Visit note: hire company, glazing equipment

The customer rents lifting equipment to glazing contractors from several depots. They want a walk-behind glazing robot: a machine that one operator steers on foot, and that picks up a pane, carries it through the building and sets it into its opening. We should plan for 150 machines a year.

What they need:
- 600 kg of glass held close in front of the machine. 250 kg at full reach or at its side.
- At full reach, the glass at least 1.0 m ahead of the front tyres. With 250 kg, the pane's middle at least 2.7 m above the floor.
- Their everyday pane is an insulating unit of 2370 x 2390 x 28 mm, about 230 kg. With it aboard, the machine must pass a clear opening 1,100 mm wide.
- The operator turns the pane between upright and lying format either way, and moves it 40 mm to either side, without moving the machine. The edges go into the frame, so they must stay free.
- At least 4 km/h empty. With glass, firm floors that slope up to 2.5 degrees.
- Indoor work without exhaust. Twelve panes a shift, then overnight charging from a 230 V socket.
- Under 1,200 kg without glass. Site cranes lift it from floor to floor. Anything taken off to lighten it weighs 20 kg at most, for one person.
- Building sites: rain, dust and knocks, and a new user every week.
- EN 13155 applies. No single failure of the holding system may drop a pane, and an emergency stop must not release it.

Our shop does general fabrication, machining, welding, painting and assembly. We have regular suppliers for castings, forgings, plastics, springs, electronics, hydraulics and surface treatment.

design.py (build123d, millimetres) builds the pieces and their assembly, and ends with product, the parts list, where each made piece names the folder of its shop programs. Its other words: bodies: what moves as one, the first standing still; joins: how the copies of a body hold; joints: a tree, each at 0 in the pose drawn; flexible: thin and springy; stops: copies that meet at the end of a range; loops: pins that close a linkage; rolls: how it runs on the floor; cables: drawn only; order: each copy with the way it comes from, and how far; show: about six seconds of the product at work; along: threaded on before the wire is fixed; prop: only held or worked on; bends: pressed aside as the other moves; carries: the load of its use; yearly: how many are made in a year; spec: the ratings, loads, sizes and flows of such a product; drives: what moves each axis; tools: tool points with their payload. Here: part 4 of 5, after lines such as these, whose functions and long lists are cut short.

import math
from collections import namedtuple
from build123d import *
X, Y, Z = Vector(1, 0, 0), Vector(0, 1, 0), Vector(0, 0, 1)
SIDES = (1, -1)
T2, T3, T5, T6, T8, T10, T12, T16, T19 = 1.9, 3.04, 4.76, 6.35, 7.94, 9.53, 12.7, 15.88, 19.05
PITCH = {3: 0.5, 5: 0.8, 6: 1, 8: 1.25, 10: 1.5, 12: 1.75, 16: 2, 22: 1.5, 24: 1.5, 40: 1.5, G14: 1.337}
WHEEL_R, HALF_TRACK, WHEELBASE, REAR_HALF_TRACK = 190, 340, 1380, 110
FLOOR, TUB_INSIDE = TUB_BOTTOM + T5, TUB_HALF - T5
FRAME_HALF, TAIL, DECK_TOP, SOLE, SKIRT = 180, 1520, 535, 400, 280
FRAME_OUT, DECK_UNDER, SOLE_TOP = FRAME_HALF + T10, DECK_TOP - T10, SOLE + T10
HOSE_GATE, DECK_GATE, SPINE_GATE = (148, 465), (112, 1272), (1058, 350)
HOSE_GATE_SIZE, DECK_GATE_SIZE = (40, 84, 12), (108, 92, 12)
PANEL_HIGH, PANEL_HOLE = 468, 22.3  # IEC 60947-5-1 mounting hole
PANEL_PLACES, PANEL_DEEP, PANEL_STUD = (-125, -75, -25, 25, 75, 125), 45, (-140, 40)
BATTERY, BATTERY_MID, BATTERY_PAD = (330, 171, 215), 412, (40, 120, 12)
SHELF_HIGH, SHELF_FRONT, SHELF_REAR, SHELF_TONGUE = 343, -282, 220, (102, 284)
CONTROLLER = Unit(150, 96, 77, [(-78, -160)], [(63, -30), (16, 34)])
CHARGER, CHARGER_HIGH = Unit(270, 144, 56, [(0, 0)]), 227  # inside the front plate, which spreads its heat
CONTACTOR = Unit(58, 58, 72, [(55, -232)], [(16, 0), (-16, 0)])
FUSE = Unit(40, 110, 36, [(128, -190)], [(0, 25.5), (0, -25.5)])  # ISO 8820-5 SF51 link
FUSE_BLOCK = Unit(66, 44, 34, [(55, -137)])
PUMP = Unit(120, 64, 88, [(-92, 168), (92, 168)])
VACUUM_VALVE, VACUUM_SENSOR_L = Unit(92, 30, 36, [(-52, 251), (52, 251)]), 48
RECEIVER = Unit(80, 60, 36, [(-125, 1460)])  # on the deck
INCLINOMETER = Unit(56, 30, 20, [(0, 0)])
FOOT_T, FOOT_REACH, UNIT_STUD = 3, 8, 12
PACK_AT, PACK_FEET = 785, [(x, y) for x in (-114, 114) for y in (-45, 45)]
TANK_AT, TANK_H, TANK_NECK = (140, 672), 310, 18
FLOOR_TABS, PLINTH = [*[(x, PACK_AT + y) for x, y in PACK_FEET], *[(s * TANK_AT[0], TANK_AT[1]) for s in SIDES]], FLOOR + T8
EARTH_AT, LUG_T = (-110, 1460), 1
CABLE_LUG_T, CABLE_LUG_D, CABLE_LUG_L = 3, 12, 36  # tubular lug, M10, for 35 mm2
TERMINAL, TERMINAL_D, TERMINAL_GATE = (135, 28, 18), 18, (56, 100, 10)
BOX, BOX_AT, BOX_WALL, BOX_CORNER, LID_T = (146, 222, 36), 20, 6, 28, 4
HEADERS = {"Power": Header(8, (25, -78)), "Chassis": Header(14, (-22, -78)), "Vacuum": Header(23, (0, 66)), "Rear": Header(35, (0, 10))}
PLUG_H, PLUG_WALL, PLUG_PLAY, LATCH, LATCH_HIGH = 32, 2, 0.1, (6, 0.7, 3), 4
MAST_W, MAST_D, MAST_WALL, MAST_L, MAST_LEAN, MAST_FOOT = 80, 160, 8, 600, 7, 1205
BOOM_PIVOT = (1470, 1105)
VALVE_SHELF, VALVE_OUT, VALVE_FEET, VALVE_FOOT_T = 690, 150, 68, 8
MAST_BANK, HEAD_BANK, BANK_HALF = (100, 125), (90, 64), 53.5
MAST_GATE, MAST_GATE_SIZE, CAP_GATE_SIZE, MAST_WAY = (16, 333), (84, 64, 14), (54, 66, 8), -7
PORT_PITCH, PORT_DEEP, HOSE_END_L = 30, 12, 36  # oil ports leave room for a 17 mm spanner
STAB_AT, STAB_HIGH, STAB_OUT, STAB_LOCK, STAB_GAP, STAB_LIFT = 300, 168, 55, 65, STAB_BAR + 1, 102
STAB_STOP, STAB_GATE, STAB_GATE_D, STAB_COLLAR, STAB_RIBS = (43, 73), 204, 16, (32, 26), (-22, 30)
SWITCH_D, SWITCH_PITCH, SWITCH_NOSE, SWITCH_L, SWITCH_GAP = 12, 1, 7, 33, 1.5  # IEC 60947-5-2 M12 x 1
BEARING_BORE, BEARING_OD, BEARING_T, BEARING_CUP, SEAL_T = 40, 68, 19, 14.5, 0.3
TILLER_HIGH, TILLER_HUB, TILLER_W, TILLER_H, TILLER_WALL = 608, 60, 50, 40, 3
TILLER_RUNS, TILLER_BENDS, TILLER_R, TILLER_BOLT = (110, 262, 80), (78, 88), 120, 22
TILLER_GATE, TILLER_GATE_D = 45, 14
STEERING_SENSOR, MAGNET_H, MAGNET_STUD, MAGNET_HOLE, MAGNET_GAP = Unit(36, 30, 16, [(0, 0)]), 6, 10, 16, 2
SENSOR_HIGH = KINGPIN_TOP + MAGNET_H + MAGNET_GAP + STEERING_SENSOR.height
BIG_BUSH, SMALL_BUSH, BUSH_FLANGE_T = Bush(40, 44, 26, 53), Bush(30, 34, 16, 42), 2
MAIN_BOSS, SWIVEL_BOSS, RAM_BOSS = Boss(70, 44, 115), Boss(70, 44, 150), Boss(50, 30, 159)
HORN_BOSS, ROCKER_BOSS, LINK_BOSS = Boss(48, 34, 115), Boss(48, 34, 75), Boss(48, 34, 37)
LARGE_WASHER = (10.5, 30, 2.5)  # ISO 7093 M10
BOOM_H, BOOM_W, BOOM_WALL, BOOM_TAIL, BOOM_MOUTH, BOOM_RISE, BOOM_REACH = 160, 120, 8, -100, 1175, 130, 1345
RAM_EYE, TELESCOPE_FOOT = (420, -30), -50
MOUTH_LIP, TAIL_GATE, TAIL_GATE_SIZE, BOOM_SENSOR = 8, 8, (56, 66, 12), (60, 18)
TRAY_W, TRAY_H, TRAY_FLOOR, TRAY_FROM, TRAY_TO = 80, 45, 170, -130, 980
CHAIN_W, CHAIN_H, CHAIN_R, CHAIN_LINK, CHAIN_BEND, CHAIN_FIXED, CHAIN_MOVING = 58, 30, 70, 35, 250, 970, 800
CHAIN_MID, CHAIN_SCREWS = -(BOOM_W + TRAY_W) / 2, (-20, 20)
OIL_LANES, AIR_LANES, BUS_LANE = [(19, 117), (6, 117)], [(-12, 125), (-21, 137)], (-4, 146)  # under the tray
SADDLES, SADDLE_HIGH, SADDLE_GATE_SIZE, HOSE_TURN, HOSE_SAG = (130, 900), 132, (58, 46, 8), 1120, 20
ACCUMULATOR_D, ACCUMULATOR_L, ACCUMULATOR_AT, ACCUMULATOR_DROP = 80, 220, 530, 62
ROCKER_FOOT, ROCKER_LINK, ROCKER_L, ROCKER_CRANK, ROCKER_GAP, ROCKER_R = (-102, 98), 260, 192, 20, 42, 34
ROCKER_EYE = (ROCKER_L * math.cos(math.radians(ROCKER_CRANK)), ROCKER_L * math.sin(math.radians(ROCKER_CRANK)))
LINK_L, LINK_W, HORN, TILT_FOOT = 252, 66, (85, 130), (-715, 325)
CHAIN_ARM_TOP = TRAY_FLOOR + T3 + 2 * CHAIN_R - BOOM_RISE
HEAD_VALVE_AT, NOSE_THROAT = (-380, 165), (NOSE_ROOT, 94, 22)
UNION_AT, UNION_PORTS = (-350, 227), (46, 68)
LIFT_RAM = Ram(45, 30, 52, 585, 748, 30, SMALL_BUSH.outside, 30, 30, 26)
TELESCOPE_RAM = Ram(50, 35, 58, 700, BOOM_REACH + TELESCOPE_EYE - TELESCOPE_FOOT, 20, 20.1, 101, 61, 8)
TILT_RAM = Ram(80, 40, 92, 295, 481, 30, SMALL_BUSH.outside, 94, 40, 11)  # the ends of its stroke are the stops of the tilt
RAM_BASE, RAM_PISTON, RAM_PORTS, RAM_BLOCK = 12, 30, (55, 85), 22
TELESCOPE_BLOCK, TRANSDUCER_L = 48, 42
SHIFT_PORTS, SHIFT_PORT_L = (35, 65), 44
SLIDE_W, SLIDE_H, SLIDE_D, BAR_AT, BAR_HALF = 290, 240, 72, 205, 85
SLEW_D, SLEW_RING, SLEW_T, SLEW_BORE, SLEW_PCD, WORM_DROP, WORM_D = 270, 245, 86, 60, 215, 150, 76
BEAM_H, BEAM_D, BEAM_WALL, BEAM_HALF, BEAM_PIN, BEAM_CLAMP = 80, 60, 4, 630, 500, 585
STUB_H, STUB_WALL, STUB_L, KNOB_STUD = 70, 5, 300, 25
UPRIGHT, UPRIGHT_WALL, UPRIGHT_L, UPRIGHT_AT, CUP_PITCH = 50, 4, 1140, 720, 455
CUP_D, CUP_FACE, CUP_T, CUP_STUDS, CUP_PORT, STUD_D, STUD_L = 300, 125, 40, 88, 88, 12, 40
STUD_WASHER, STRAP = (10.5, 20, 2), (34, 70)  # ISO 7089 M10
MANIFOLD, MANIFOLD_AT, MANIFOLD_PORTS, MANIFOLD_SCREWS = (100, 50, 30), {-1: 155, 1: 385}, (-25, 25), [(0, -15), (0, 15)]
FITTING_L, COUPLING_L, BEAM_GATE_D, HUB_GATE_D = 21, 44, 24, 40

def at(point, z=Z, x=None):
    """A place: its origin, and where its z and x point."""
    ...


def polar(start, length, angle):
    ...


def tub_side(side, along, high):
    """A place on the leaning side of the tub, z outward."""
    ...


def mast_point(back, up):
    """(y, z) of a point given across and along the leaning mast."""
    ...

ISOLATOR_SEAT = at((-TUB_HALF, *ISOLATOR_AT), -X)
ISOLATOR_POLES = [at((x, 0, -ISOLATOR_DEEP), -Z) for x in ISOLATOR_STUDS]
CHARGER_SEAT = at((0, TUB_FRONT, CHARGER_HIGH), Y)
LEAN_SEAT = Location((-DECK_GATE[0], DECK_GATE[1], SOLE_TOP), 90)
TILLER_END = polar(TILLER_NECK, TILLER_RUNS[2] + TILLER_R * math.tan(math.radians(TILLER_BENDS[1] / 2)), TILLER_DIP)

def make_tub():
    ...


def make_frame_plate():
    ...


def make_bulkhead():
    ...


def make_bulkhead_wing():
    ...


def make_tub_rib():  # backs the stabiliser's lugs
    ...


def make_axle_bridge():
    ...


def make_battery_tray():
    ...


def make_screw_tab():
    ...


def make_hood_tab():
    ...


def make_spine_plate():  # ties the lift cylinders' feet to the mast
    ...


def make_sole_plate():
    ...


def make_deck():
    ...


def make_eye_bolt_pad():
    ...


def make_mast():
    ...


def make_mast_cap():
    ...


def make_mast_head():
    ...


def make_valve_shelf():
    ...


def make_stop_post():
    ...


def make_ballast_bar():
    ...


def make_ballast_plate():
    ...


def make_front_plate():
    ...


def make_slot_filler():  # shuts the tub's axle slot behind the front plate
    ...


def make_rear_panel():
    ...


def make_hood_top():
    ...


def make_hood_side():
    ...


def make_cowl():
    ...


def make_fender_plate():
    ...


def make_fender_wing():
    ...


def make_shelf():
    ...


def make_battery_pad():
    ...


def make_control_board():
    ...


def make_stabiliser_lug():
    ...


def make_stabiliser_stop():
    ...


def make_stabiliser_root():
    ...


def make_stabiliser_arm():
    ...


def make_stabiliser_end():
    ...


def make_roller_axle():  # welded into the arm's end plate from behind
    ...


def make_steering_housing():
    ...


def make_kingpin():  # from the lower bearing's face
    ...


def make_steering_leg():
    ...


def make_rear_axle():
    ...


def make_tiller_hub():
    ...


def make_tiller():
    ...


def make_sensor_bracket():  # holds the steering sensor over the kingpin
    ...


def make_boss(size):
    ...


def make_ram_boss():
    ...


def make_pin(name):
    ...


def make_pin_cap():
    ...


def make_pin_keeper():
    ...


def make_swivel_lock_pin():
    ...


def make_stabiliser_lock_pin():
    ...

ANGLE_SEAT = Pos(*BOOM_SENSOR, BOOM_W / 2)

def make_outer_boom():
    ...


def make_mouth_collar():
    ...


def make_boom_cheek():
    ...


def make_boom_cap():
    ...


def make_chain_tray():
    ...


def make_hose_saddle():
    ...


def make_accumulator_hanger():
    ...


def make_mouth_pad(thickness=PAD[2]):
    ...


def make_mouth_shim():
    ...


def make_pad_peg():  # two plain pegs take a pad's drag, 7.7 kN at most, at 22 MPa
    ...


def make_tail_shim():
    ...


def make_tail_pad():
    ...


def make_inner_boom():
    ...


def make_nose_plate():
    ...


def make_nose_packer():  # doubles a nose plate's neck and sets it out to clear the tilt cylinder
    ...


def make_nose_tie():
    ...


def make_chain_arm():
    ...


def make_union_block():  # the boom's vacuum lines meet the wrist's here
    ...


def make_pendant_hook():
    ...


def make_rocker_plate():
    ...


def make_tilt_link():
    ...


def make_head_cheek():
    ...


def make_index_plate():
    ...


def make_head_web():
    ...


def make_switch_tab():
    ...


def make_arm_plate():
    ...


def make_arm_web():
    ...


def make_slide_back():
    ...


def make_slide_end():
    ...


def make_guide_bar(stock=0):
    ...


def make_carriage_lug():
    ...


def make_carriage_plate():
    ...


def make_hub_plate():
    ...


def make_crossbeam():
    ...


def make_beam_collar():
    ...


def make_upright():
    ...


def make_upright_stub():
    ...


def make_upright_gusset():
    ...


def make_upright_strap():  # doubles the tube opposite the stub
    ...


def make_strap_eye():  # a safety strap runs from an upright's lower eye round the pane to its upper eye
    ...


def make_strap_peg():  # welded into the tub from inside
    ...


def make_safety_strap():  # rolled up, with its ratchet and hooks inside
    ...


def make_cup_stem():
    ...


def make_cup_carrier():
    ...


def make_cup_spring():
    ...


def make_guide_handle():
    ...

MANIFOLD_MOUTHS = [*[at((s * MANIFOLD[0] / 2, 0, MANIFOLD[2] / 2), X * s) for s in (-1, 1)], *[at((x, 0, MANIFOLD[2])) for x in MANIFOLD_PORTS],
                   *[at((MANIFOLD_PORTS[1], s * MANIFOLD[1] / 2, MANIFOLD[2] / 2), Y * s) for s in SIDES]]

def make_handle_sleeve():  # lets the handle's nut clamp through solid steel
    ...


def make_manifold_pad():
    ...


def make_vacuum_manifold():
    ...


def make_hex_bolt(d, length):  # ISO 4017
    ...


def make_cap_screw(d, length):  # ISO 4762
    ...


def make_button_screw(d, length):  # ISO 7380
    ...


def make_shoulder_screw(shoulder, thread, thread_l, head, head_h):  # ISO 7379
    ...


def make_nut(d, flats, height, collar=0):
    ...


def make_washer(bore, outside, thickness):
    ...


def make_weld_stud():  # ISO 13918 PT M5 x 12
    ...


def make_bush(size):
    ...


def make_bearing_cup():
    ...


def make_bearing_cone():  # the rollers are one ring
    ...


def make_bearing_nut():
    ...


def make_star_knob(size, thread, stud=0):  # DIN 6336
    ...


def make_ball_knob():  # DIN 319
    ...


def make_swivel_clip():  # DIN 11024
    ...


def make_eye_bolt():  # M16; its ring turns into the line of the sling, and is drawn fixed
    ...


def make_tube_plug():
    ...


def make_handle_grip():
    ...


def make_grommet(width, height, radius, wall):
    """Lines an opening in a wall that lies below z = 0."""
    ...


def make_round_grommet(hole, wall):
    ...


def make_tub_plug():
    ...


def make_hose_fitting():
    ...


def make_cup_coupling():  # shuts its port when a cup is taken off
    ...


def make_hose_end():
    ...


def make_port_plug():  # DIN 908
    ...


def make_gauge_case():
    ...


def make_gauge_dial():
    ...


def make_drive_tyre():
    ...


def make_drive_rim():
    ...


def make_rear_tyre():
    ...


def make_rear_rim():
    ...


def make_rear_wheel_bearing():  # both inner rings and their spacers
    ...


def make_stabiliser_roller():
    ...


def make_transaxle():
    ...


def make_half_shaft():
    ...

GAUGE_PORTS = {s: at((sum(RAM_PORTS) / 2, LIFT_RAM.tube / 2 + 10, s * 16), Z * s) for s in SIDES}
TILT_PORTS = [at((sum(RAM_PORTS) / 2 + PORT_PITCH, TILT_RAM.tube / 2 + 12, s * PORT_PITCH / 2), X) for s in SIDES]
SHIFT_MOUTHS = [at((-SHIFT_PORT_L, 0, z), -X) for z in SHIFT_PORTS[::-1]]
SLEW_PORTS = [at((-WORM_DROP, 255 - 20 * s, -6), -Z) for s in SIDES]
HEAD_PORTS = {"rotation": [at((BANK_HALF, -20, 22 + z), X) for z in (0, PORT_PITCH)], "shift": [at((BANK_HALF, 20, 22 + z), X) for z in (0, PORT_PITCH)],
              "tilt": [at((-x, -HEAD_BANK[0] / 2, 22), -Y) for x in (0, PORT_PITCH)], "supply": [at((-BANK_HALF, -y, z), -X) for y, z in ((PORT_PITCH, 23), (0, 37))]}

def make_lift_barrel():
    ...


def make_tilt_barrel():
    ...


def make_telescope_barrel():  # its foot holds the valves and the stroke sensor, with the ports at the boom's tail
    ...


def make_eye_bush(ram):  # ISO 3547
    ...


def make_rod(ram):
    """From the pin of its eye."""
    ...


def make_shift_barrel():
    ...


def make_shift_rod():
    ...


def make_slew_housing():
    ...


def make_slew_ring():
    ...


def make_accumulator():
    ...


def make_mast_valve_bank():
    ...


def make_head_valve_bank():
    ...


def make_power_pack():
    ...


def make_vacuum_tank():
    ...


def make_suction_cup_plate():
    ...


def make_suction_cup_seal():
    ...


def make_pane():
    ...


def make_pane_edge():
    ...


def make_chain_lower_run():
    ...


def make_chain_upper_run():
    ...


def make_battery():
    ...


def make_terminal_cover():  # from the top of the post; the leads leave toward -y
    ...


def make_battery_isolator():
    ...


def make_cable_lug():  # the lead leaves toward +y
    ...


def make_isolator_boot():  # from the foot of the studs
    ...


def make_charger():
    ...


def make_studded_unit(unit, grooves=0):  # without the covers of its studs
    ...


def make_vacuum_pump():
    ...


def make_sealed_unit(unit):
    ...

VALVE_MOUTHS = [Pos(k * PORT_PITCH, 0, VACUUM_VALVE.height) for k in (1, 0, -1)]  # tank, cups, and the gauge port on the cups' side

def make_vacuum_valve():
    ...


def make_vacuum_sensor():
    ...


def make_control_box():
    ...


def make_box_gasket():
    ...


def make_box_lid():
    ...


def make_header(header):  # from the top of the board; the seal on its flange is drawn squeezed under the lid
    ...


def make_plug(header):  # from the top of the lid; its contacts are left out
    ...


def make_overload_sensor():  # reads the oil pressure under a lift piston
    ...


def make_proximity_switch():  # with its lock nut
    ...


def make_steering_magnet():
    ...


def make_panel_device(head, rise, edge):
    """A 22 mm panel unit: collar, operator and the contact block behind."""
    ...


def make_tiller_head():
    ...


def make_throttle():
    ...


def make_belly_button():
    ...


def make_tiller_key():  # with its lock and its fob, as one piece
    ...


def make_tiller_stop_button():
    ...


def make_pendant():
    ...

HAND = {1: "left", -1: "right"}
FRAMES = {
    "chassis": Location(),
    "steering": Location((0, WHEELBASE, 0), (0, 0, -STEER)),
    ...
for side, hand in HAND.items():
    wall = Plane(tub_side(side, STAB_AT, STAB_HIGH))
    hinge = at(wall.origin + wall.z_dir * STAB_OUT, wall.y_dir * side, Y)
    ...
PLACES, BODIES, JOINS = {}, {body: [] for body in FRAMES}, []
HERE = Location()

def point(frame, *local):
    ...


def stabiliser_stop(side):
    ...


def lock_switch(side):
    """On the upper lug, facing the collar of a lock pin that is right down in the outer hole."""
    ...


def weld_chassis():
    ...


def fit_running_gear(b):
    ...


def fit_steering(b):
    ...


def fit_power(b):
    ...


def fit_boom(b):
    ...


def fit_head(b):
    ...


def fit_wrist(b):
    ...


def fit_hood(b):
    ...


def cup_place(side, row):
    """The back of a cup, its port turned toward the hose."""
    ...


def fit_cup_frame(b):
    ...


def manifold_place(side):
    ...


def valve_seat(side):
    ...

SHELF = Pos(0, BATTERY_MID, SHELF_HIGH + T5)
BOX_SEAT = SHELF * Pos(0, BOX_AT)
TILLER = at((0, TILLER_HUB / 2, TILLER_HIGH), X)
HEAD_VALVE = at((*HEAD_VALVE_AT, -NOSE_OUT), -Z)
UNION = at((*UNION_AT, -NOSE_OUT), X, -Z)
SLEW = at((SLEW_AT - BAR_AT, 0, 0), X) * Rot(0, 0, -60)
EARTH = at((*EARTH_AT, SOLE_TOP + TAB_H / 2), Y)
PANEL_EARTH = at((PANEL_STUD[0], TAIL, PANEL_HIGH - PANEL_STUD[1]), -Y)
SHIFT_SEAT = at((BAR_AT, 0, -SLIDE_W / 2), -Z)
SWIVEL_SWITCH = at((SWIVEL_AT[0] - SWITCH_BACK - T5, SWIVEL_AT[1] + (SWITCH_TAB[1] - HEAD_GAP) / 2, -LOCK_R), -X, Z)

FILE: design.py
PIVOTS = {"main": at((0, 0), -Z), "horn": at(HORN, -Z, -Y), "rocker foot": at(ROCKER_FOOT, -Z, -Y), "tilt foot": at(TILT_FOOT, -Z),
          "link": at((ROCKER_LINK, 0), -Z, -X), "tilt eye": at(ROCKER_EYE, -Z, -Y), "swivel": at((0, 0, 0), Y)}  # x toward the pin's keeper
HUB = at((-BEAM_D / 2 - T12, 0, 0), X)

MACHINE = weld_chassis()
for stage in (fit_running_gear, fit_steering, fit_power, fit_boom, fit_head, fit_wrist, fit_hood, fit_cup_frame):
    stage(MACHINE)


# Cables and hoses

Lead = namedtuple("Lead", "d finish")
PLUS, MINUS = Lead(10, "red rubber"), Lead(10, "black rubber")  # 35 mm2
FEED, RETURN = Lead(4, "red rubber"), Lead(4, "black rubber")  # 4 mm2
TWIN_FEED, TWIN_RETURN = Lead(6, "red rubber"), Lead(6, "black rubber")  # 2 x 1.5 mm2, on a contact each
CORD, BUS, MAINS = Lead(5, "grey rubber"), Lead(6, "black rubber"), Lead(7, "black rubber")  # 2 to 4 x 0.75, up to 10 cores with a twisted pair, and 3 x 1.5 mm2
EARTH_WIRE = Lead(3, "green rubber")  # 1.5 mm2
OIL, THIN_OIL, AIR = Lead(12, "black rubber"), Lead(8, "black rubber"), Lead(8, "black plastic")  # SAE 100R18 hose, 210 bar: DN6 bends to radius 45, DN3 to 25; 8 x 5 polyurethane tube
PALE_AIR, CIRCUIT = Lead(8, "#b9bdd0 plastic"), {1: Lead(8, "#e0304c plastic"), -1: Lead(8, "#2fb0dc plastic")}
WIDE_SLEEVE, SLIM_SLEEVE = Lead(40, "black rubber"), Lead(28, "black rubber")  # woven guards that keep the wrist's loops from chafing

COIL_R, COIL_SIDES, COIL_LEAD = 25, 6, (32, 20, 12)
COILS = [  # circuit, manifold port, corners before the coil, its start and end, turns, phase, and the cup's side and row
    (-1, 0, [(45, 66, -45)], (62, 85, -110), (30, 415, -575), 10, 285, -1, 1),
    (-1, 4, [(95, -20, 155), (70, -45, -110)], (55, -100, -185), (20, -410, -580), 11, 330, -1, -1),
    (-1, 1, [(62, 45, 279), (62, -55, 265)], (14, -71, 330), (14, -71, 550), 8, 345, 1, 0),
    (1, 0, [(10, 122, 261)], (58, 140, 325), (20, 410, 585), 9, 330, 1, 1),
    (1, 1, [(62, 45, 509), (80, -40, 330)], (70, -130, 330), (20, -410, 585), 9, 255, 1, -1),
    (1, 4, [(95, -10, 380), (70, -65, 120)], (14, -71, 30), (14, -82, -550), 19, 345, -1, 0),
]


def on(body, *corners, place=HERE):
    """Corners of a route that move with a body."""
    return [(body, (FRAMES[body] * place * Pos(*corner)).position) for corner in corners]


def fixed(*corners):
    return on("chassis", *corners)


def cable(lead, *runs, sweep=None):
    """A lead along the corners of its runs; each bend starts as far before its corner as the lead's thickness or the sweep asks, if there is room."""
    corners = [corner for run in runs for corner in run]
    legs = [end - start for (_, start), (_, end) in zip(corners, corners[1:])]
    rooms = [leg.length / (1 if k in (0, len(legs) - 1) else 2) for k, leg in enumerate(legs)]
    wanted = [max(sweep or 0, 4 * min(lead.d, OIL.d) * max(1, math.tan(math.radians(a.get_angle(b) / 2)))) for a, b in zip(legs, legs[1:])]
    eases = [0, *map(min, wanted, rooms, rooms[1:]), 0]
    through = []
    for k, leg in enumerate(legs):
        way = leg.normalized()
        stations = [(corners[k][0], corners[k][1] + way * eases[k]), (corners[k + 1][0], corners[k + 1][1] - way * eases[k + 1])]
        if leg.length - eases[k] - eases[k + 1] < 1:
            del stations[0 if k else 1]
        through += [[body, [round(v, 2) for v in spot], [round(v, 4) for v in way]] for body, spot in stations]
    return {"d": lead.d, "finish": lead.finish, "through": through}


def coil(start, end, turns, phase=0, radius=COIL_R):
    """The corners round a coiled lead, whose turns open out at both ends."""
    start, run, count = Vector(start), Vector(end) - Vector(start), round(turns * COIL_SIDES)
    axis = at(start, run, X - run * (run.X / run.dot(run)))
    steps = [*COIL_LEAD, *[(run.length - 2 * sum(COIL_LEAD)) / count] * count, *COIL_LEAD[::-1]]
    return [point(axis, *polar((0, 0), radius / math.cos(math.pi / COIL_SIDES), phase + 360 * k / COIL_SIDES), sum(steps[:k])) for k in range(len(steps) + 1)]


def plug(name, x, y, high):
    """Out of a plug of the control box, straight up to this height."""
    x, y, z = point(BOX_SEAT * Pos(*HEADERS[name].place), x, y, BOX[2] + LID_T + PLUG_H)
    return fixed((x, y, z), (x, y, high))


def stud(unit, k, lead=PLUS):
    return point(SHELF * Pos(*unit.places[0]), *unit.studs[k], unit.height + lead.d / 2)


def charger_end(side, high, out=28):
    """Out of an end of the charger."""
    return on("chassis", *[(side * (CHARGER.length / 2 + x), CHARGER_HIGH - high, CHARGER.height / 2) for x in (0, out)], place=CHARGER_SEAT)


def terminal(side, end, aside=0):
    """From a battery's post out through the mouth of its cover."""
    return fixed(*[(side * TERMINAL[0] + aside, BATTERY_MID + end * (TERMINAL[1] + out), FLOOR + BATTERY[2] + TERMINAL[2] + PLUS.d / 2) for out in (0, 48)])


def lane(x, z, end, start=600):
    """Back through a gate of the bulkhead."""
    return fixed((x, start, z), (x, end, z))


def panel_back(k, drop=0):
    return fixed((PANEL_PLACES[k], 1445, PANEL_HIGH - drop), (PANEL_PLACES[k], TAIL + T2 - PANEL_DEEP, PANEL_HIGH - drop))


def power_cables():
    live, fused, minus = stud(CONTACTOR, 1), stud(FUSE, 0), stud(CONTROLLER, 1)
    front, (x, y, z) = BATTERY_MID + CONTROLLER.places[0][1] - CONTROLLER.width / 2, point(SHELF, *FUSE_BLOCK.places[0], FUSE_BLOCK.height)
    return [
        *[cable(MINUS, terminal(-1, end), fixed(*way), on("chassis", (0, rise, CABLE_LUG_D / 2), (0, CABLE_LUG_L, CABLE_LUG_D / 2), place=ISOLATOR_SEAT * pole))
          for end, pole, rise, way in zip((-1, 1), ISOLATOR_POLES, (125, 130), ([(-206, 340, 402)], [(-145, 494, 420)]))],  # the batteries in series, through the isolator
        cable(PLUS, terminal(1, -1), fixed((fused[0], 290, fused[2]), fused)),
        cable(PLUS, fixed(stud(FUSE, 1), (fused[0], 135, fused[2]), (71, 135, live[2]), stud(CONTACTOR, 0))),
        cable(PLUS, fixed(live, stud(CONTROLLER, 0))),  # traction controller
        cable(MINUS, terminal(1, 1, 5), fixed((145, 488, 422), (130, 398, 418), (minus[0], 398, 405), (minus[0], 330, minus[2]), minus)),
        cable(PLUS, fixed(live, (-92, live[1], live[2]), (-92, 550, live[2]), (-88, 630, 445), (-85, PACK_AT - 45, 445))),  # power pack
        cable(MINUS, terminal(1, 1, -5), fixed((92, 530, 428), (88, 610, 445), (88, PACK_AT - 80, 445), (47, PACK_AT - 52, 445))),
        *[cable(MINUS, fixed((u, front, 372), (u, 110, 372), (u, 110, 246))) for u in (-30, -50, -70)],  # motor phases
        cable(BUS, fixed((-108, front, 372), (-108, 110, 372), (-108, 110, 233))),  # both brakes and the Hall encoder
        cable(FEED, fixed(stud(FUSE, 0, FEED), (fused[0], fused[1], 410), (x + 22, y, 410), (x + 22, y, z))),  # the fuse block, from the main fuse's battery side
        cable(FEED, charger_end(1, 260, 22), fixed((157, -107, 345), (157, 20, 385), (157, 130, 422), (x, y - 30, 422), (x, y - 12, z + 18), (x, y - 12, z))),  # charger
        cable(RETURN, charger_end(1, 250, 30), fixed((165, -107, 345), (165, 20, 385), (165, 130, 405), (165, 312, 405), (20, 312, 405), (-10, 305, 428), stud(CONTROLLER, 1, RETURN))),
        cable(MAINS, charger_end(-1, 255), fixed((-163, -107, 345), (-163, 20, 385), (-160, 260, 428), (-148, 450, 428)), lane(-148, 444, 1445, 520), panel_back(1)),
        cable(CORD, charger_end(-1, 270, 18), fixed((-153, -107, 345), (-153, 20, 385), (-128, 110, 372), (-128, front, 372))),  # charging interlock
        cable(EARTH_WIRE, panel_back(1, 6)[::-1], fixed((PANEL_PLACES[1], 1445, 425), (PANEL_PLACES[1], EARTH_AT[1] + T8 + 2, 425)), on("chassis", (6, 0, T8 + 2), place=EARTH)),
        cable(EARTH_WIRE, on("chassis", (-6, 0, T8 + 2), place=EARTH), on("chassis", (0, -5.5, 50), (0, -5.5, LUG_T), place=PANEL_EARTH)),
    ]


def control_cables():
    bank, gate, (x, y), (u, v, w) = VALVE_SHELF + T8, DECK_GATE[1], RECEIVER.places[0], point(SHELF, *FUSE_BLOCK.places[0], FUSE_BLOCK.height)
    steering = SENSOR_HIGH - STEERING_SENSOR.height / 2
    leads = [
        cable(TWIN_FEED, plug("Power", 8, -6, 440), fixed((u - 12, v + 12, 440), (u - 12, v + 12, w))),
        cable(TWIN_RETURN, plug("Power", -8, -6, 440), fixed((0, 288, 440), stud(CONTROLLER, 1, TWIN_RETURN))),
        cable(CORD, plug("Power", 0, 6, 440), fixed((25, 310, 440), (32, 240, 396), (32, BATTERY_MID + CONTACTOR.places[0][1] + CONTACTOR.width / 2, 396))),
        cable(BUS, plug("Chassis", 0, -8, 444), fixed((-22, 262, 444), (-22, 262, SHELF_HIGH + T5 + CONTROLLER.height - UNIT_STUD))),
        cable(CORD, plug("Vacuum", 0, 0, 468), fixed((-70, 640, 468), (-70, PACK_AT - 45, 468))),
        *[cable(CORD, plug("Rear", across, -6, high), lane(far, high, end), panel_back(k))
          for k, across, far, high, end in ((0, -26, -152, 453, 1410), (2, -18, -160, 460, 1380), (3, 10, 162, 462, 1380), (4, 18, 162, 455, 1400), (5, 26, 162, 448, 1420))],
        cable(BUS, plug("Rear", 4, 6, 470), lane(136, 470, gate - 34), fixed((138, gate - 34, bank))),
        cable(BUS, on("chassis", (INCLINOMETER.length / 2, 0, 10), (55, 0, 10), place=LEAN_SEAT),
              fixed((144, gate + 55, SOLE_TOP + 10), (144, gate + 55, 470), (148, gate + 38, 510), (148, gate + 38, bank))),
        cable(BUS, fixed((STEERING_SENSOR.length / 2, WHEELBASE, steering), (60, WHEELBASE, steering), (115, WHEELBASE - 15, bank + 30), (115, gate + BANK_HALF, bank + 30))),
        cable(BUS, plug("Rear", -12, 6, 467), lane(-155, 467, gate + 10), fixed((-70, gate + 10, 560), (-70, 1320, 690), (-30, WHEELBASE, 740)),
              on("steering", (10, 100, -55), (TILLER_GATE, 0, -55), (TILLER_GATE, 0, 4), *tiller_core(), place=TILLER)),
        cable(BUS, plug("Rear", -4, 6, 474), lane(-150, 474, gate - 30), fixed((-140, gate + 20, DECK_TOP + 18), (-150, y - RECEIVER.width / 2, DECK_TOP + 18))),
    ]
    for side, hand in HAND.items():
        pump, sensor = BATTERY_MID + PUMP.places[0][1], point(valve_seat(side) * VALVE_MOUTHS[2], 0, 0, VACUUM_SENSOR_L)
        leads += [
            cable(CORD, plug("Vacuum", side * 19, 7, 440), fixed((side * 45, pump, 440), (side * 45, pump, 412))),
            cable(BUS, plug("Vacuum", side * 9, 7, 440), fixed((side * 9, 550, 440), (side * 18, 610, 366), (side * 18, sensor[1] - VACUUM_VALVE.width / 2, 366))),
            cable(CORD, plug("Vacuum", side * 9, -7, 452), fixed((*sensor[:2], 452), sensor)),
            cable(CORD, plug("Vacuum", side * 19, -7, 458), fixed(*[(side * TANK_AT[0], TANK_AT[1], z) for z in (458, PLINTH + TANK_H)])),
            cable(CORD, plug("Chassis", side * 12, 8, 441), fixed((side * 162, 420, 441)), lane(side * 162, 441, 915), fixed((side * 173, 965, 425)),
                  on(f"{hand} lift barrel", (0, 0, TRANSDUCER_L + 20), (0, 0, TRANSDUCER_L), place=GAUGE_PORTS[-side])),
        ]
        for k, switch in zip(SIDES, (lock_switch(side), stabiliser_stop(side) * Pos(0, 0, T8))):
            high, down = 451 + 3 * k, side * (203 + 3 * k)
            leads.append(cable(CORD, plug("Chassis", side * (8 - 4 * k), 0, high), fixed((down, 345, high), (down, STAB_GATE + 3 * k, high - 20)),
                               on("chassis", (3 * k, 0, -22), (3 * k, 0, 22), place=tub_side(side, STAB_GATE, STAB_HIGH)),
                               on("chassis", (0, 0, SWITCH_L + 26), (0, 0, SWITCH_L), place=switch)))
    return leads


def tiller_core():
    """Corners along the middle of the tiller's tube."""
    corners, here, angle = [], (0, 0), 0
    for run, bend in zip(TILLER_RUNS, (TILLER_BENDS[0], -TILLER_BENDS[1])):
        tangent = TILLER_R * math.tan(math.radians(abs(bend) / 4))
        corners.append(polar(here, run + tangent, angle))
        corners.append(polar(corners[-1], 2 * tangent, angle + bend / 2))
        angle += bend
        here = polar(corners[-1], tangent, angle)
    return [*corners, *[polar(p, 11, angle - 90) for p in (polar(here, 30, angle), TILLER_END)]]


def mast_gate(back, high):
    """(y, z) of a lead's place in the mast's window."""
    return mast_point(MAST_GATE[0] + back, MAST_GATE[1] + high)


def up_the_mast(back, high):
    """In at the mast's side, and out of its cap under the boom's pivot, where the bundle lies closer."""
    x, close = MAST_WAY + 0.8 * high, 0.6 * back
    return fixed((x, *mast_gate(back, high)), (x, *mast_point(MAST_GATE[0] + close, MAST_L + 62 - close)), (x, BOOM_PIVOT[0] + 40, 1022 - close))


def mast_port(back, high):
    return fixed((VALVE_OUT - MAST_BANK[0] / 2, *mast_gate(back, high))) + up_the_mast(back, high)


def along_the_boom(saddle, across):
    """Round the pivot, forward under the tray, and back through the energy chain to the nose."""
    (offset, y), z, low = saddle, CHAIN_MID + across, TRAY_FLOOR + T3 + FOOT_T + CHAIN_H / 2 + 1
    radius = (CHAIN_ARM_TOP + BOOM_RISE + CHAIN_H / 2 - low) / 2
    centre = (CHAIN_BEND - BOOM_REACH, low + radius - BOOM_RISE)
    return (on("boom", (-110, -45, z), (-135, 50, z), (-100, y, CHAIN_MID + offset), (SADDLES[1] + 40, y, CHAIN_MID + offset),
               *[(x, y - HOSE_SAG, CHAIN_MID + offset) for x in (HOSE_TURN - 110, HOSE_TURN)], (HOSE_TURN, low, z), (CHAIN_FIXED, low, z))
            + on("inner boom", *[(*polar(centre, radius / math.cos(math.pi / 8), 247.5 - 45 * k), z) for k in range(4)], (CHAIN_MOVING - BOOM_REACH + 25, centre[1] + radius, z)))


def port(body, mouth, straight=46):
    """Out of a hose end, to the first corner."""
    return on(body, (0, 0, HOSE_END_L - 2), (0, 0, HOSE_END_L + straight), place=mouth)


def head_port(name, side, straight=46):
    return port("inner boom", HEAD_VALVE * HEAD_PORTS[name][side < 0], straight)


def under_wrist(u, v):
    """The slack loop that hangs under the swivel. u, v: the lead's place in the bundle."""
    return (on("inner boom", (-70, 90 + u, -112 - v)) + on("head", (200, 30 + u, -122 - v))
            + on("swivel arm", (-115 - v, -150, -150 - u), (-90 - v, -280, -150 - u), (0, -345 - v, -265 - u), (110 + v, -270, -345 - u), (185 + v, -150 + u, -300)))


def over_wrist(u):
    """The loop that arches over the swivel to the slew's motor."""
    return (on("inner boom", (-70, 135 + u, -97 + u)) + on("head", (130, 115 + u, -100), (270, 175 + u, -65))
            + on("swivel arm", (60, 200 + u, -100), (115, 250 + u, -235), (135, 130, -275 - u), (168 + u, 134, -150)))


def sleeves():
    """Each covers its bundle from the first bend to the last."""
    guards = cable(WIDE_SLEEVE, under_wrist(-2, 4), sweep=70), cable(SLIM_SLEEVE, over_wrist(0), sweep=90)
    return [guard | {"through": guard["through"][1:-1]} for guard in guards]


def boom_cables():  # the bus from the mast's valve bank to the sensors and the head's bank
    (x, y), plug = HEAD_VALVE_AT, Pos(0, BOOM_RISE) * ANGLE_SEAT * Pos(-INCLINOMETER.length / 2, 0, 14)
    under = y - HEAD_BANK[0] / 2
    return [
        cable(BUS, mast_port(0, -8), along_the_boom(BUS_LANE, BUS_LANE[0]), on("inner boom", (x - BANK_HALF, y + PORT_PITCH, -108))),
        cable(BUS, mast_port(0, -18), on("boom", (-135, -30, 34)), on("boom", (-180, -5), (0, -5), place=plug)),
        cable(BUS, on("boom", (0, 5), (-165, 5), place=plug), on("boom", *[(TELESCOPE_FOOT - TELESCOPE_BLOCK - out, BOOM_RISE + 23) for out in (35, 0)])),
        cable(BUS, on("inner boom", (x - BANK_HALF, y - PORT_PITCH, -76), (-500, y - PORT_PITCH, -70), (-510, 260, -64)),
              on("tilt barrel", *[(sum(RAM_PORTS) / 2, TILT_RAM.tube / 2 + 12, z) for z in (-66, -PORT_PITCH / 2 - 11)])),
        cable(CORD, on("inner boom", (x - 10, under, -84), (x - 10, under - 22, -84), (-70, 70, -88)), on("head", (130, 5, -92)),
              on("head", (0, 0, SWITCH_L + 14), (0, 0, SWITCH_L), place=SWIVEL_SWITCH)),
        cable(BUS, on("inner boom", (x - 10, under, -108), (x - 10, under - 22, -108)), under_wrist(-14, 11),
              on("carriage", (-10, -170, -80)), on("carriage", (-WORM_DROP, -135, -70), (-WORM_DROP, -135, 21), place=SLEW), sweep=70),
    ]


def oil_hoses():
    floor, gate, hoses = VALVE_SHELF + T8, DECK_GATE[1], []
    for s, mouth, saddle in zip(SIDES, RAM_PORTS, OIL_LANES):
        high, row, across, z = 484 - 9 * s, gate + 18 * s, 12.5 + 6.5 * s, s * PORT_PITCH / 2
        lift_port = (mouth, 110 + 10 * s), (mouth, LIFT_RAM.tube / 2 + RAM_BLOCK)
        hoses += [
            cable(OIL, fixed((65, 750 + 15 * s, 375), (152, 750 + 15 * s, 375), (152, 750 + 15 * s, high), (156, row, high), (156, row, floor))),  # pump and return
            cable(OIL, fixed((132, row + 18, floor), (132, row + 18, 448 - 8 * s), (132, 1080 + 10 * s, 448 - 8 * s)), on("left lift barrel", *lift_port)),
            cable(OIL, fixed((108, row, floor), (108, row, 456 - 8 * s), (108, SPINE_GATE[0] + 8 * s, 456 - 8 * s), (108, SPINE_GATE[0] + 8 * s, SPINE_GATE[1]), (-102, SPINE_GATE[0] + 8 * s, SPINE_GATE[1])),
                  on("right lift barrel", *lift_port)),
            cable(OIL, mast_port(-PORT_PITCH, -z), on("boom", (-135, -30, z), *[(TELESCOPE_FOOT - TELESCOPE_BLOCK - out, BOOM_RISE, z) for out in (HOSE_END_L + 56, 0)])),
            cable(OIL, mast_port(PORT_PITCH, -z), along_the_boom(saddle, across), head_port("supply", s, 16)[::-1]),
            cable(OIL, head_port("tilt", s, 70), on("tilt barrel", (320 + 15 * s, 100, -60 + z), (240 + 10 * s, 112, z)), port("tilt barrel", TILT_PORTS[s < 0], 30)[::-1], sweep=90),
            cable(OIL, head_port("rotation", s), over_wrist(7 * s), port("carriage", SLEW * SLEW_PORTS[s < 0], 56 - 7 * s)[::-1], sweep=90),
            cable(OIL, head_port("shift", s), under_wrist(7 * s, 0), on("swivel arm", (80, -100, -SLIDE_W / 2 - SHIFT_PORTS[s > 0])),
                  port("swivel arm", SHIFT_SEAT * SHIFT_MOUTHS[s < 0])[::-1], sweep=70),
        ]
    neck = BOOM_RISE - BOOM_H / 2 - ACCUMULATOR_DROP
    gap = (MAIN_BOSS.outside / 2 + BOOM_RISE - BOOM_H / 2) / 2
    return [*hoses, cable(THIN_OIL, mast_port(0, PORT_PITCH / 2), on("boom", (-95, -30, -22), (-85, gap, -22), (400, gap, 0), (475, neck, 0), (ACCUMULATOR_AT - 24, neck, 0)))]


def vacuum_hoses():
    hoses = []
    for s, saddle, union in zip(SIDES, AIR_LANES, UNION_PORTS):
        y, tank, high = PUMP.places[0][1], s * TANK_AT[0], 488 - 6 * s
        riser = (80, *mast_gate(13 * s, -17))
        inlet, outlet = (point(valve_seat(s) * mouth, 0, 0, FITTING_L - 2) for mouth in VALVE_MOUTHS[:2])
        neck = (tank - s * TANK_NECK, TANK_AT[1] - 4, PLINTH + TANK_H - 8)
        hoses += [
            cable(AIR, fixed((tank, BATTERY_MID + y + PUMP.width / 2, 410), (tank, TANK_AT[1] - TANK_NECK, 410))),
            cable(AIR, fixed(neck, (*inlet[:2], neck[2]), inlet)),
            cable(PALE_AIR, fixed(outlet, (*outlet[:2], high), (136, outlet[1], high), (136, 1100, high), (80, 1190, high), (*riser[:2], high), riser),
                  up_the_mast(13 * s, -17), along_the_boom(saddle, saddle[0]),
                  on("inner boom", (union, 0, -60), (union, 0, 2 - FITTING_L), place=UNION)),
            cable(AIR, on("inner boom", (union, 0, T16 + FITTING_L - 2), (union, 0, 90), place=UNION), under_wrist(5 * s, 11),
                  on("carriage", (-28, -140, -80), (-28, -140, 5 * s), (-28, 0, 5 * s)),
                  on("cup frame", (74, 0, 5 * s), (74, 84, 20 + 10 * s), (42, 137, MANIFOLD_AT[s] - 90), fitting(s, 2, 38), fitting(s, 2)), sweep=70),
        ]
    for circuit, mouth, lead_in, start, end, turns, phase, side, row in COILS:
        approach = [(36, -75, side * (UPRIGHT_AT - CUP_PORT))] * (row == 0)
        hoses.append(cable(CIRCUIT[circuit], on("cup frame", fitting(circuit, mouth), fitting(circuit, mouth, 30), *lead_in,
                                                *coil(start, end, turns, phase), *approach, *cup_port(side, row))))
    return hoses


def fitting(side, mouth, beyond=-2):
    return point(manifold_place(side) * MANIFOLD_MOUTHS[mouth], 0, 0, (FITTING_L if mouth == 2 else COUPLING_L) + beyond)


def cup_port(side, row):
    return [point(cup_place(side, row), CUP_PORT, 0, -FITTING_L - beyond) for beyond in (28, -2)]


CABLES = [*power_cables(), *control_cables(), *boom_cables(), *oil_hoses(), *vacuum_hoses(), *sleeves()]


def placed(piece, shape):
    return [place * shape for place in PLACES[piece]]


if __name__ == "__main__":
    assembly = Compound(children=[
        *placed("Tub", make_tub()),  # Tub
        *placed("Front plate", make_front_plate()),  # Front plate
        *placed("Slot filler", make_slot_filler()),  # Slot filler
        *placed("Fender plate", make_fender_plate()),  # Fender plate
        *placed("Fender wing", make_fender_wing()),  # Fender wing
        *placed("Chain tray", make_chain_tray()),  # Chain tray
        *placed("Hose saddle", make_hose_saddle()),  # Hose saddle
        *placed("Hood top", make_hood_top()),  # Hood top
        *placed("Hood side", make_hood_side()),  # Hood side
        *placed("Rear panel", make_rear_panel()),  # Rear panel
        *placed("Sensor bracket", make_sensor_bracket()),  # Sensor bracket
        *placed("Frame plate", make_frame_plate()),  # Frame plate
        *placed("Bulkhead", make_bulkhead()),  # Bulkhead
        *placed("Bulkhead wing", make_bulkhead_wing()),  # Bulkhead wing
        *placed("Tub rib", make_tub_rib()),  # Tub rib
        *placed("Axle bridge", make_axle_bridge()),  # Axle bridge
        *placed("Battery tray", make_battery_tray()),  # Battery tray
        *placed("Hood tab", make_hood_tab()),  # Hood tab
        *placed("Spine plate", make_spine_plate()),  # Spine plate
        *placed("Sole plate", make_sole_plate()),  # Sole plate
        *placed("Deck", make_deck()),  # Deck
        *placed("Mast", make_mast()),  # Mast
        *placed("Mast cap", make_mast_cap()),  # Mast cap
        *placed("Mast head", make_mast_head()),  # Mast head
        *placed("Stop post", make_stop_post()),  # Stop post
        *placed("Ballast bar", make_ballast_bar()),  # Ballast bar
        *placed("Stabiliser lug", make_stabiliser_lug()),  # Stabiliser lug
        *placed("Stabiliser stop", make_stabiliser_stop()),  # Stabiliser stop
        *placed("Lock switch tab", make_switch_tab()),  # Lock switch tab
        *placed("Outer boom", make_outer_boom()),  # Outer boom
        *placed("Mouth collar", make_mouth_collar()),  # Mouth collar
        *placed("Boom cheek", make_boom_cheek()),  # Boom cheek
        *placed("Boom cap", make_boom_cap()),  # Boom cap
        *placed("Accumulator hanger", make_accumulator_hanger()),  # Accumulator hanger
        *placed("Valve shelf", make_valve_shelf()),  # Valve shelf
        *placed("Screw tab", make_screw_tab()),  # Screw tab
        *placed("Mouth shim", make_mouth_shim()),  # Mouth shim
        *placed("Tail shim", make_tail_shim()),  # Tail shim
        *placed("Handle sleeve", make_handle_sleeve()),  # Handle sleeve
        *placed("Eye bolt pad", make_eye_bolt_pad()),  # Eye bolt pad
        *placed("Pendant hook", make_pendant_hook()),  # Pendant hook
        *placed("Ballast plate", make_ballast_plate()),  # Ballast plate
        *placed("Shelf", make_shelf()),  # Shelf
        *placed("Pin cap", make_pin_cap()),  # Pin cap
        *placed("Pin keeper", make_pin_keeper()),  # Pin keeper
        *placed("Stabiliser root", make_stabiliser_root()),  # Stabiliser root
        *placed("Stabiliser arm", make_stabiliser_arm()),  # Stabiliser arm
        *placed("Stabiliser end", make_stabiliser_end()),  # Stabiliser end
        *placed("Roller axle", make_roller_axle()),  # Roller axle
        *placed("Steering housing", make_steering_housing()),  # Steering housing
        *placed("Steering leg", make_steering_leg()),  # Steering leg
        *placed("Tiller hub", make_tiller_hub()),  # Tiller hub
        *placed("Inner boom", make_inner_boom()),  # Inner boom
        *placed("Nose plate", make_nose_plate()),  # Nose plate
        *placed("Nose packer", make_nose_packer()),  # Nose packer
        *placed("Manifold pad", make_manifold_pad()),  # Manifold pad
        *placed("Nose tie", make_nose_tie()),  # Nose tie
        *placed("Chain arm", make_chain_arm()),  # Chain arm
        *placed("Union block", make_union_block()),  # Union block
        *placed("Rocker plate", make_rocker_plate()),  # Rocker plate
        *placed("Tilt link", make_tilt_link()),  # Tilt link
        *placed("Head cheek", make_head_cheek()),  # Head cheek
        *placed("Index plate", make_index_plate()),  # Index plate
        *placed("Head web", make_head_web()),  # Head web
        *placed("Switch tab", make_switch_tab()),  # Switch tab
        *placed("Arm plate", make_arm_plate()),  # Arm plate
        *placed("Arm web", make_arm_web()),  # Arm web
        *placed("Slide back", make_slide_back()),  # Slide back
        *placed("Slide end", make_slide_end()),  # Slide end
        *placed("Carriage lug", make_carriage_lug()),  # Carriage lug
        *placed("Carriage plate", make_carriage_plate()),  # Carriage plate
        *placed("Hub plate", make_hub_plate()),  # Hub plate
        *placed("Crossbeam", make_crossbeam()),  # Crossbeam
        *placed("Beam collar", make_beam_collar()),  # Beam collar
        *placed("Kingpin", make_kingpin()),  # Kingpin
        *placed("Tiller", make_tiller()),  # Tiller
        *placed("Upright", make_upright()),  # Upright
        *placed("Upright stub", make_upright_stub()),  # Upright stub
        *placed("Upright gusset", make_upright_gusset()),  # Upright gusset
        *placed("Upright strap", make_upright_strap()),  # Upright strap
        *placed("Strap eye", make_strap_eye()),  # Strap eye
        *placed("Strap peg", make_strap_peg()),  # Strap peg
        *placed("Cup stem", make_cup_stem()),  # Cup stem
        *placed("Cup carrier", make_cup_carrier()),  # Cup carrier
        *placed("Guide handle", make_guide_handle()),  # Guide handle
        *placed("Rear axle", make_rear_axle()),  # Rear axle
        *placed("Swivel lock pin", make_swivel_lock_pin()),  # Swivel lock pin
        *placed("Stabiliser lock pin", make_stabiliser_lock_pin()),  # Stabiliser lock pin
        *placed("Guide bar", make_guide_bar()),  # Guide bar
        *placed("Mouth pad", make_mouth_pad()),  # Mouth pad
        *placed("Pad peg, thread lock", make_pad_peg()),  # Pad peg, thread lock
        *placed("Tail pad", make_tail_pad()),  # Tail pad
        *placed("Cowl", make_cowl()),  # Cowl
        *placed("Battery pad", make_battery_pad()),  # Battery pad
        *placed("Vacuum manifold", make_vacuum_manifold()),  # Vacuum manifold
        *placed("Cup spring", make_cup_spring()),  # Cup spring
        *placed("Control board", make_control_board()),  # Control board
        *placed("Main boss", make_boss(MAIN_BOSS)),  # Main boss
        *placed("Ram boss", make_ram_boss()),  # Ram boss
        *placed("Swivel boss", make_boss(SWIVEL_BOSS)),  # Swivel boss
        *placed("Horn boss", make_boss(HORN_BOSS)),  # Horn boss
        *placed("Rocker boss", make_boss(ROCKER_BOSS)),  # Rocker boss
        *placed("Link boss", make_boss(LINK_BOSS)),  # Link boss
        *placed("Main pin", make_pin("Main pin")),  # Main pin
        *placed("Swivel pin", make_pin("Swivel pin")),  # Swivel pin
        *placed("Lift pin", make_pin("Lift pin")),  # Lift pin
        *placed("Horn pin", make_pin("Horn pin")),  # Horn pin
        *placed("Nose pin", make_pin("Nose pin")),  # Nose pin
        *placed("Rocker pin", make_pin("Rocker pin")),  # Rocker pin
        *placed("Telescope foot pin", make_pin("Telescope foot pin")),  # Telescope foot pin
        *placed("Telescope eye pin", make_pin("Telescope eye pin")),  # Telescope eye pin
        *placed("Stabiliser pin", make_pin("Stabiliser pin")),  # Stabiliser pin
        *placed("Upright pin", make_pin("Upright pin")),  # Upright pin
        *placed("Pin bolt, thread lock", make_hex_bolt(10, 25)),  # Pin bolt, thread lock
        *placed("Panel bolt, thread lock", make_hex_bolt(8, 16)),  # Panel bolt, thread lock
        *placed("Housing bolt, thread lock", make_hex_bolt(8, 20)),  # Housing bolt, thread lock
        *placed("Wheel bolt, thread lock", make_hex_bolt(12, 25)),  # Wheel bolt, thread lock
        *placed("Tiller bolt", make_hex_bolt(10, 80)),  # Tiller bolt
        *placed("Cross bolt", make_hex_bolt(10, 65)),  # Cross bolt
        *placed("Flange screw, thread lock", make_cap_screw(12, 30)),  # Flange screw, thread lock
        *placed("Cylinder screw, thread lock", make_cap_screw(10, 25)),  # Cylinder screw, thread lock
        *placed("Foot screw, thread lock", make_cap_screw(8, 16)),  # Foot screw, thread lock
        *placed("Manifold screw, thread lock", make_cap_screw(6, 40)),  # Manifold screw, thread lock
        *placed("Chain screw", make_cap_screw(5, 16)),  # Chain screw
        *placed("Earth bolt", make_hex_bolt(8, 12)),  # Earth bolt
        *placed("Unit screw, thread lock", make_cap_screw(5, 8)),  # Unit screw, thread lock
        *placed("Board screw", make_cap_screw(3, 6)),  # Board screw
        *placed("Lid screw", make_cap_screw(5, 16)),  # Lid screw
        *placed("Hood screw, thread lock", make_button_screw(6, 10)),  # Hood screw, thread lock
        *placed("Cowl screw", make_button_screw(5, 12)),  # Cowl screw
        *placed("Panel earth screw", make_button_screw(5, 10)),  # Panel earth screw
        *placed("Lock nut", make_nut(10, 16, 8.4, 3)),  # Lock nut
        *placed("Small lock nut", make_nut(5, 8, 4.7, 1.5)),  # Small lock nut
        *placed("Stud washer", make_washer(*STUD_WASHER)),  # Stud washer
        *placed("Large washer", make_washer(*LARGE_WASHER)),  # Large washer
        *placed("Panel nut", make_nut(22, 27, 5)),  # Panel nut
        *placed("Accumulator nut", make_nut(22, 30, 8)),  # Accumulator nut
        *placed("Weld stud", make_weld_stud()),  # Weld stud
        *placed("Cup stud", make_shoulder_screw(STUD_D, 10, 16, 18, 9)),  # Cup stud

        *placed("Main bush", make_bush(BIG_BUSH)),  # Main bush
        *placed("Link bush", make_bush(SMALL_BUSH)),  # Link bush
        *placed("Bearing cup", make_bearing_cup()),  # Bearing cup
        *placed("Bearing cone", make_bearing_cone()),  # Bearing cone
        *placed("Bearing nut", make_bearing_nut()),  # Bearing nut
        *placed("Cup knob", make_star_knob(40, 10)),  # Cup knob
        *placed("Clamp knob", make_star_knob(40, 8, KNOB_STUD)),  # Clamp knob
        *placed("Ballast knob", make_star_knob(63, 10, KNOB_STUD)),  # Ballast knob
        *placed("Ball knob", make_ball_knob()),  # Ball knob
        *placed("Eye bolt", make_eye_bolt()),  # Eye bolt
        *placed("Swivel clip", make_swivel_clip()),  # Swivel clip
        *placed("Bearing seal", make_washer(BEARING_BORE + 0.1, BEARING_OD - 2, SEAL_T)),  # Bearing seal
        *placed("Overload sensor", make_overload_sensor()),  # Overload sensor
        *placed("Inclinometer", make_sealed_unit(INCLINOMETER)),  # Inclinometer
        *placed("Steering sensor", make_sealed_unit(STEERING_SENSOR)),  # Steering sensor
        *placed("Steering magnet", make_steering_magnet()),  # Steering magnet
        *placed("Proximity switch", make_proximity_switch()),  # Proximity switch
        *placed("Earth lug", make_washer(8.4, 14, LUG_T)),  # Earth lug
        *placed("Panel earth lug", make_washer(5.3, 10, LUG_T)),  # Panel earth lug
        *placed("Carriage grommet", make_round_grommet(HUB_GATE_D, T16)),  # Carriage grommet
        *placed("Tube plug", make_tube_plug()),  # Tube plug
        *placed("Handle grip", make_handle_grip()),  # Handle grip
        *placed("Bulkhead grommet", make_grommet(*HOSE_GATE_SIZE, T8)),  # Bulkhead grommet
        *placed("Saddle grommet", make_grommet(*SADDLE_GATE_SIZE, T5)),  # Saddle grommet
        *placed("Mast grommet", make_grommet(*MAST_GATE_SIZE, MAST_WALL)),  # Mast grommet
        *placed("Cap grommet", make_grommet(*CAP_GATE_SIZE, T5)),  # Cap grommet
        *placed("Tail grommet", make_grommet(*TAIL_GATE_SIZE, T5)),  # Tail grommet
        *placed("Deck grommet", make_grommet(*DECK_GATE_SIZE, T10)),  # Deck grommet
        *placed("Shelf grommet", make_grommet(*TERMINAL_GATE, T5)),  # Shelf grommet
        *placed("Beam grommet", make_round_grommet(BEAM_GATE_D, BEAM_WALL)),  # Beam grommet
        *placed("Tiller grommet", make_round_grommet(TILLER_GATE_D, TILLER_WALL)),  # Tiller grommet
        *placed("Tub grommet", make_round_grommet(STAB_GATE_D, T5)),  # Tub grommet
        *placed("Tub plug", make_tub_plug()),  # Tub plug
        *placed("Hose fitting", make_hose_fitting()),  # Hose fitting
        *placed("Cup coupling", make_cup_coupling()),  # Cup coupling
        *placed("Hose end", make_hose_end()),  # Hose end
        *placed("Port plug", make_port_plug()),  # Port plug
        *placed("Gauge case", make_gauge_case()),  # Gauge case
        *placed("Gauge dial", make_gauge_dial()),  # Gauge dial
        *placed("Drive tyre", make_drive_tyre()),  # Drive tyre
        *placed("Drive rim", make_drive_rim()),  # Drive rim
        *placed("Rear tyre", make_rear_tyre()),  # Rear tyre
        *placed("Rear rim", make_rear_rim()),  # Rear rim
        *placed("Rear wheel bearing", make_rear_wheel_bearing()),  # Rear wheel bearing
        *placed("Stabiliser roller", make_stabiliser_roller()),  # Stabiliser roller
        *placed("Transaxle", make_transaxle()),  # Transaxle
        *placed("Half shaft", make_half_shaft()),  # Half shaft
        *placed("Lift barrel", make_lift_barrel()),  # Lift barrel
        *placed("Lift rod", make_rod(LIFT_RAM)),  # Lift rod
        *placed("Lift eye bush", make_eye_bush(LIFT_RAM)),  # Lift eye bush
        *placed("Telescope barrel", make_telescope_barrel()),  # Telescope barrel
        *placed("Telescope rod", make_rod(TELESCOPE_RAM)),  # Telescope rod
        *placed("Tilt barrel", make_tilt_barrel()),  # Tilt barrel
        *placed("Tilt rod", make_rod(TILT_RAM)),  # Tilt rod
        *placed("Tilt eye bush", make_eye_bush(TILT_RAM)),  # Tilt eye bush
        *placed("Shift barrel", make_shift_barrel()),  # Shift barrel
        *placed("Shift rod", make_shift_rod()),  # Shift rod
        *placed("Slew housing", make_slew_housing()),  # Slew housing
        *placed("Slew ring", make_slew_ring()),  # Slew ring
        *placed("Accumulator", make_accumulator()),  # Accumulator
        *placed("Mast valve bank", make_mast_valve_bank()),  # Mast valve bank
        *placed("Head valve bank", make_head_valve_bank()),  # Head valve bank
        *placed("Power pack", make_power_pack()),  # Power pack
        *placed("Vacuum tank", make_vacuum_tank()),  # Vacuum tank
        *placed("Vacuum pump", make_vacuum_pump()),  # Vacuum pump
        *placed("Vacuum valve", make_vacuum_valve()),  # Vacuum valve
        *placed("Vacuum sensor", make_vacuum_sensor()),  # Vacuum sensor
        *placed("Suction cup plate", make_suction_cup_plate()),  # Suction cup plate
        *placed("Suction cup seal", make_suction_cup_seal()),  # Suction cup seal
        *placed("Safety strap", make_safety_strap()),  # Safety strap
        *placed("Glass pane", make_pane()),  # Glass pane
        *placed("Pane edge seal", make_pane_edge()),  # Pane edge seal
        *placed("Chain lower run", make_chain_lower_run()),  # Chain lower run
        *placed("Chain upper run", make_chain_upper_run()),  # Chain upper run
        *placed("Battery", make_battery()),  # Battery
        *placed("Terminal cover", make_terminal_cover()),  # Terminal cover
        *placed("Battery isolator", make_battery_isolator()),  # Battery isolator
        *placed("Isolator boot", make_isolator_boot()),  # Isolator boot
        *placed("Cable lug", make_cable_lug()),  # Cable lug
        *placed("Traction controller", make_studded_unit(CONTROLLER, 9)),  # Traction controller
        *placed("Charger", make_charger()),  # Charger
        *placed("Main contactor", make_studded_unit(CONTACTOR)),  # Main contactor
        *placed("Main fuse", make_studded_unit(FUSE)),  # Main fuse
        *placed("Fuse block", make_sealed_unit(FUSE_BLOCK)),  # Fuse block
        *placed("Box lid", make_box_lid()),  # Box lid
        *placed("Box gasket", make_box_gasket()),  # Box gasket
        *placed("Power header", make_header(HEADERS["Power"])),  # Power header
        *placed("Power plug", make_plug(HEADERS["Power"])),  # Power plug
        *placed("Chassis header", make_header(HEADERS["Chassis"])),  # Chassis header
        *placed("Chassis plug", make_plug(HEADERS["Chassis"])),  # Chassis plug
        *placed("Vacuum header", make_header(HEADERS["Vacuum"])),  # Vacuum header
        *placed("Vacuum plug", make_plug(HEADERS["Vacuum"])),  # Vacuum plug
        *placed("Rear header", make_header(HEADERS["Rear"])),  # Rear header
        *placed("Rear plug", make_plug(HEADERS["Rear"])),  # Rear plug
        *placed("Control box", make_control_box()),  # Control box
        *placed("Key switch", make_panel_device(24, 26, 3)),  # Key switch
        *placed("Charging inlet", make_panel_device(28, 24, 2)),  # Charging inlet
        *placed("Alarm lamp", make_panel_device(28, 22, 6)),  # Alarm lamp
        *placed("Reserve buzzer", make_panel_device(28, 16, 2)),  # Reserve buzzer
        *placed("Battery gauge", make_panel_device(29, 18, 1)),  # Battery gauge
        *placed("Emergency stop button", make_panel_device(40, 32, 10)),  # Emergency stop button
        *placed("Tiller head", make_tiller_head()),  # Tiller head
        *placed("Throttle", make_throttle()),  # Throttle
        *placed("Belly button", make_belly_button()),  # Belly button
        *placed("Tiller key", make_tiller_key()),  # Tiller key
        *placed("Tiller stop button", make_tiller_stop_button()),  # Tiller stop button
        *placed("Pendant", make_pendant()),  # Pendant
        *placed("Radio receiver", make_sealed_unit(RECEIVER)),  # Radio receiver
    ])


def made(folder, material, finish):
    return {"folder": folder, "material": material, "finish": finish}


def bought(name, material, finish, grams, threads=None):
    return {"bought": name, "material": material, "finish": finish, "grams": grams} | ({"threads": threads} if threads else {})


def tapped(d, depth, *mouths):
    return [{"male": False, "d": d, "pitch": PITCH[d], "from": point(mouth), "to": point(mouth, 0, 0, -depth)} for mouth in mouths]
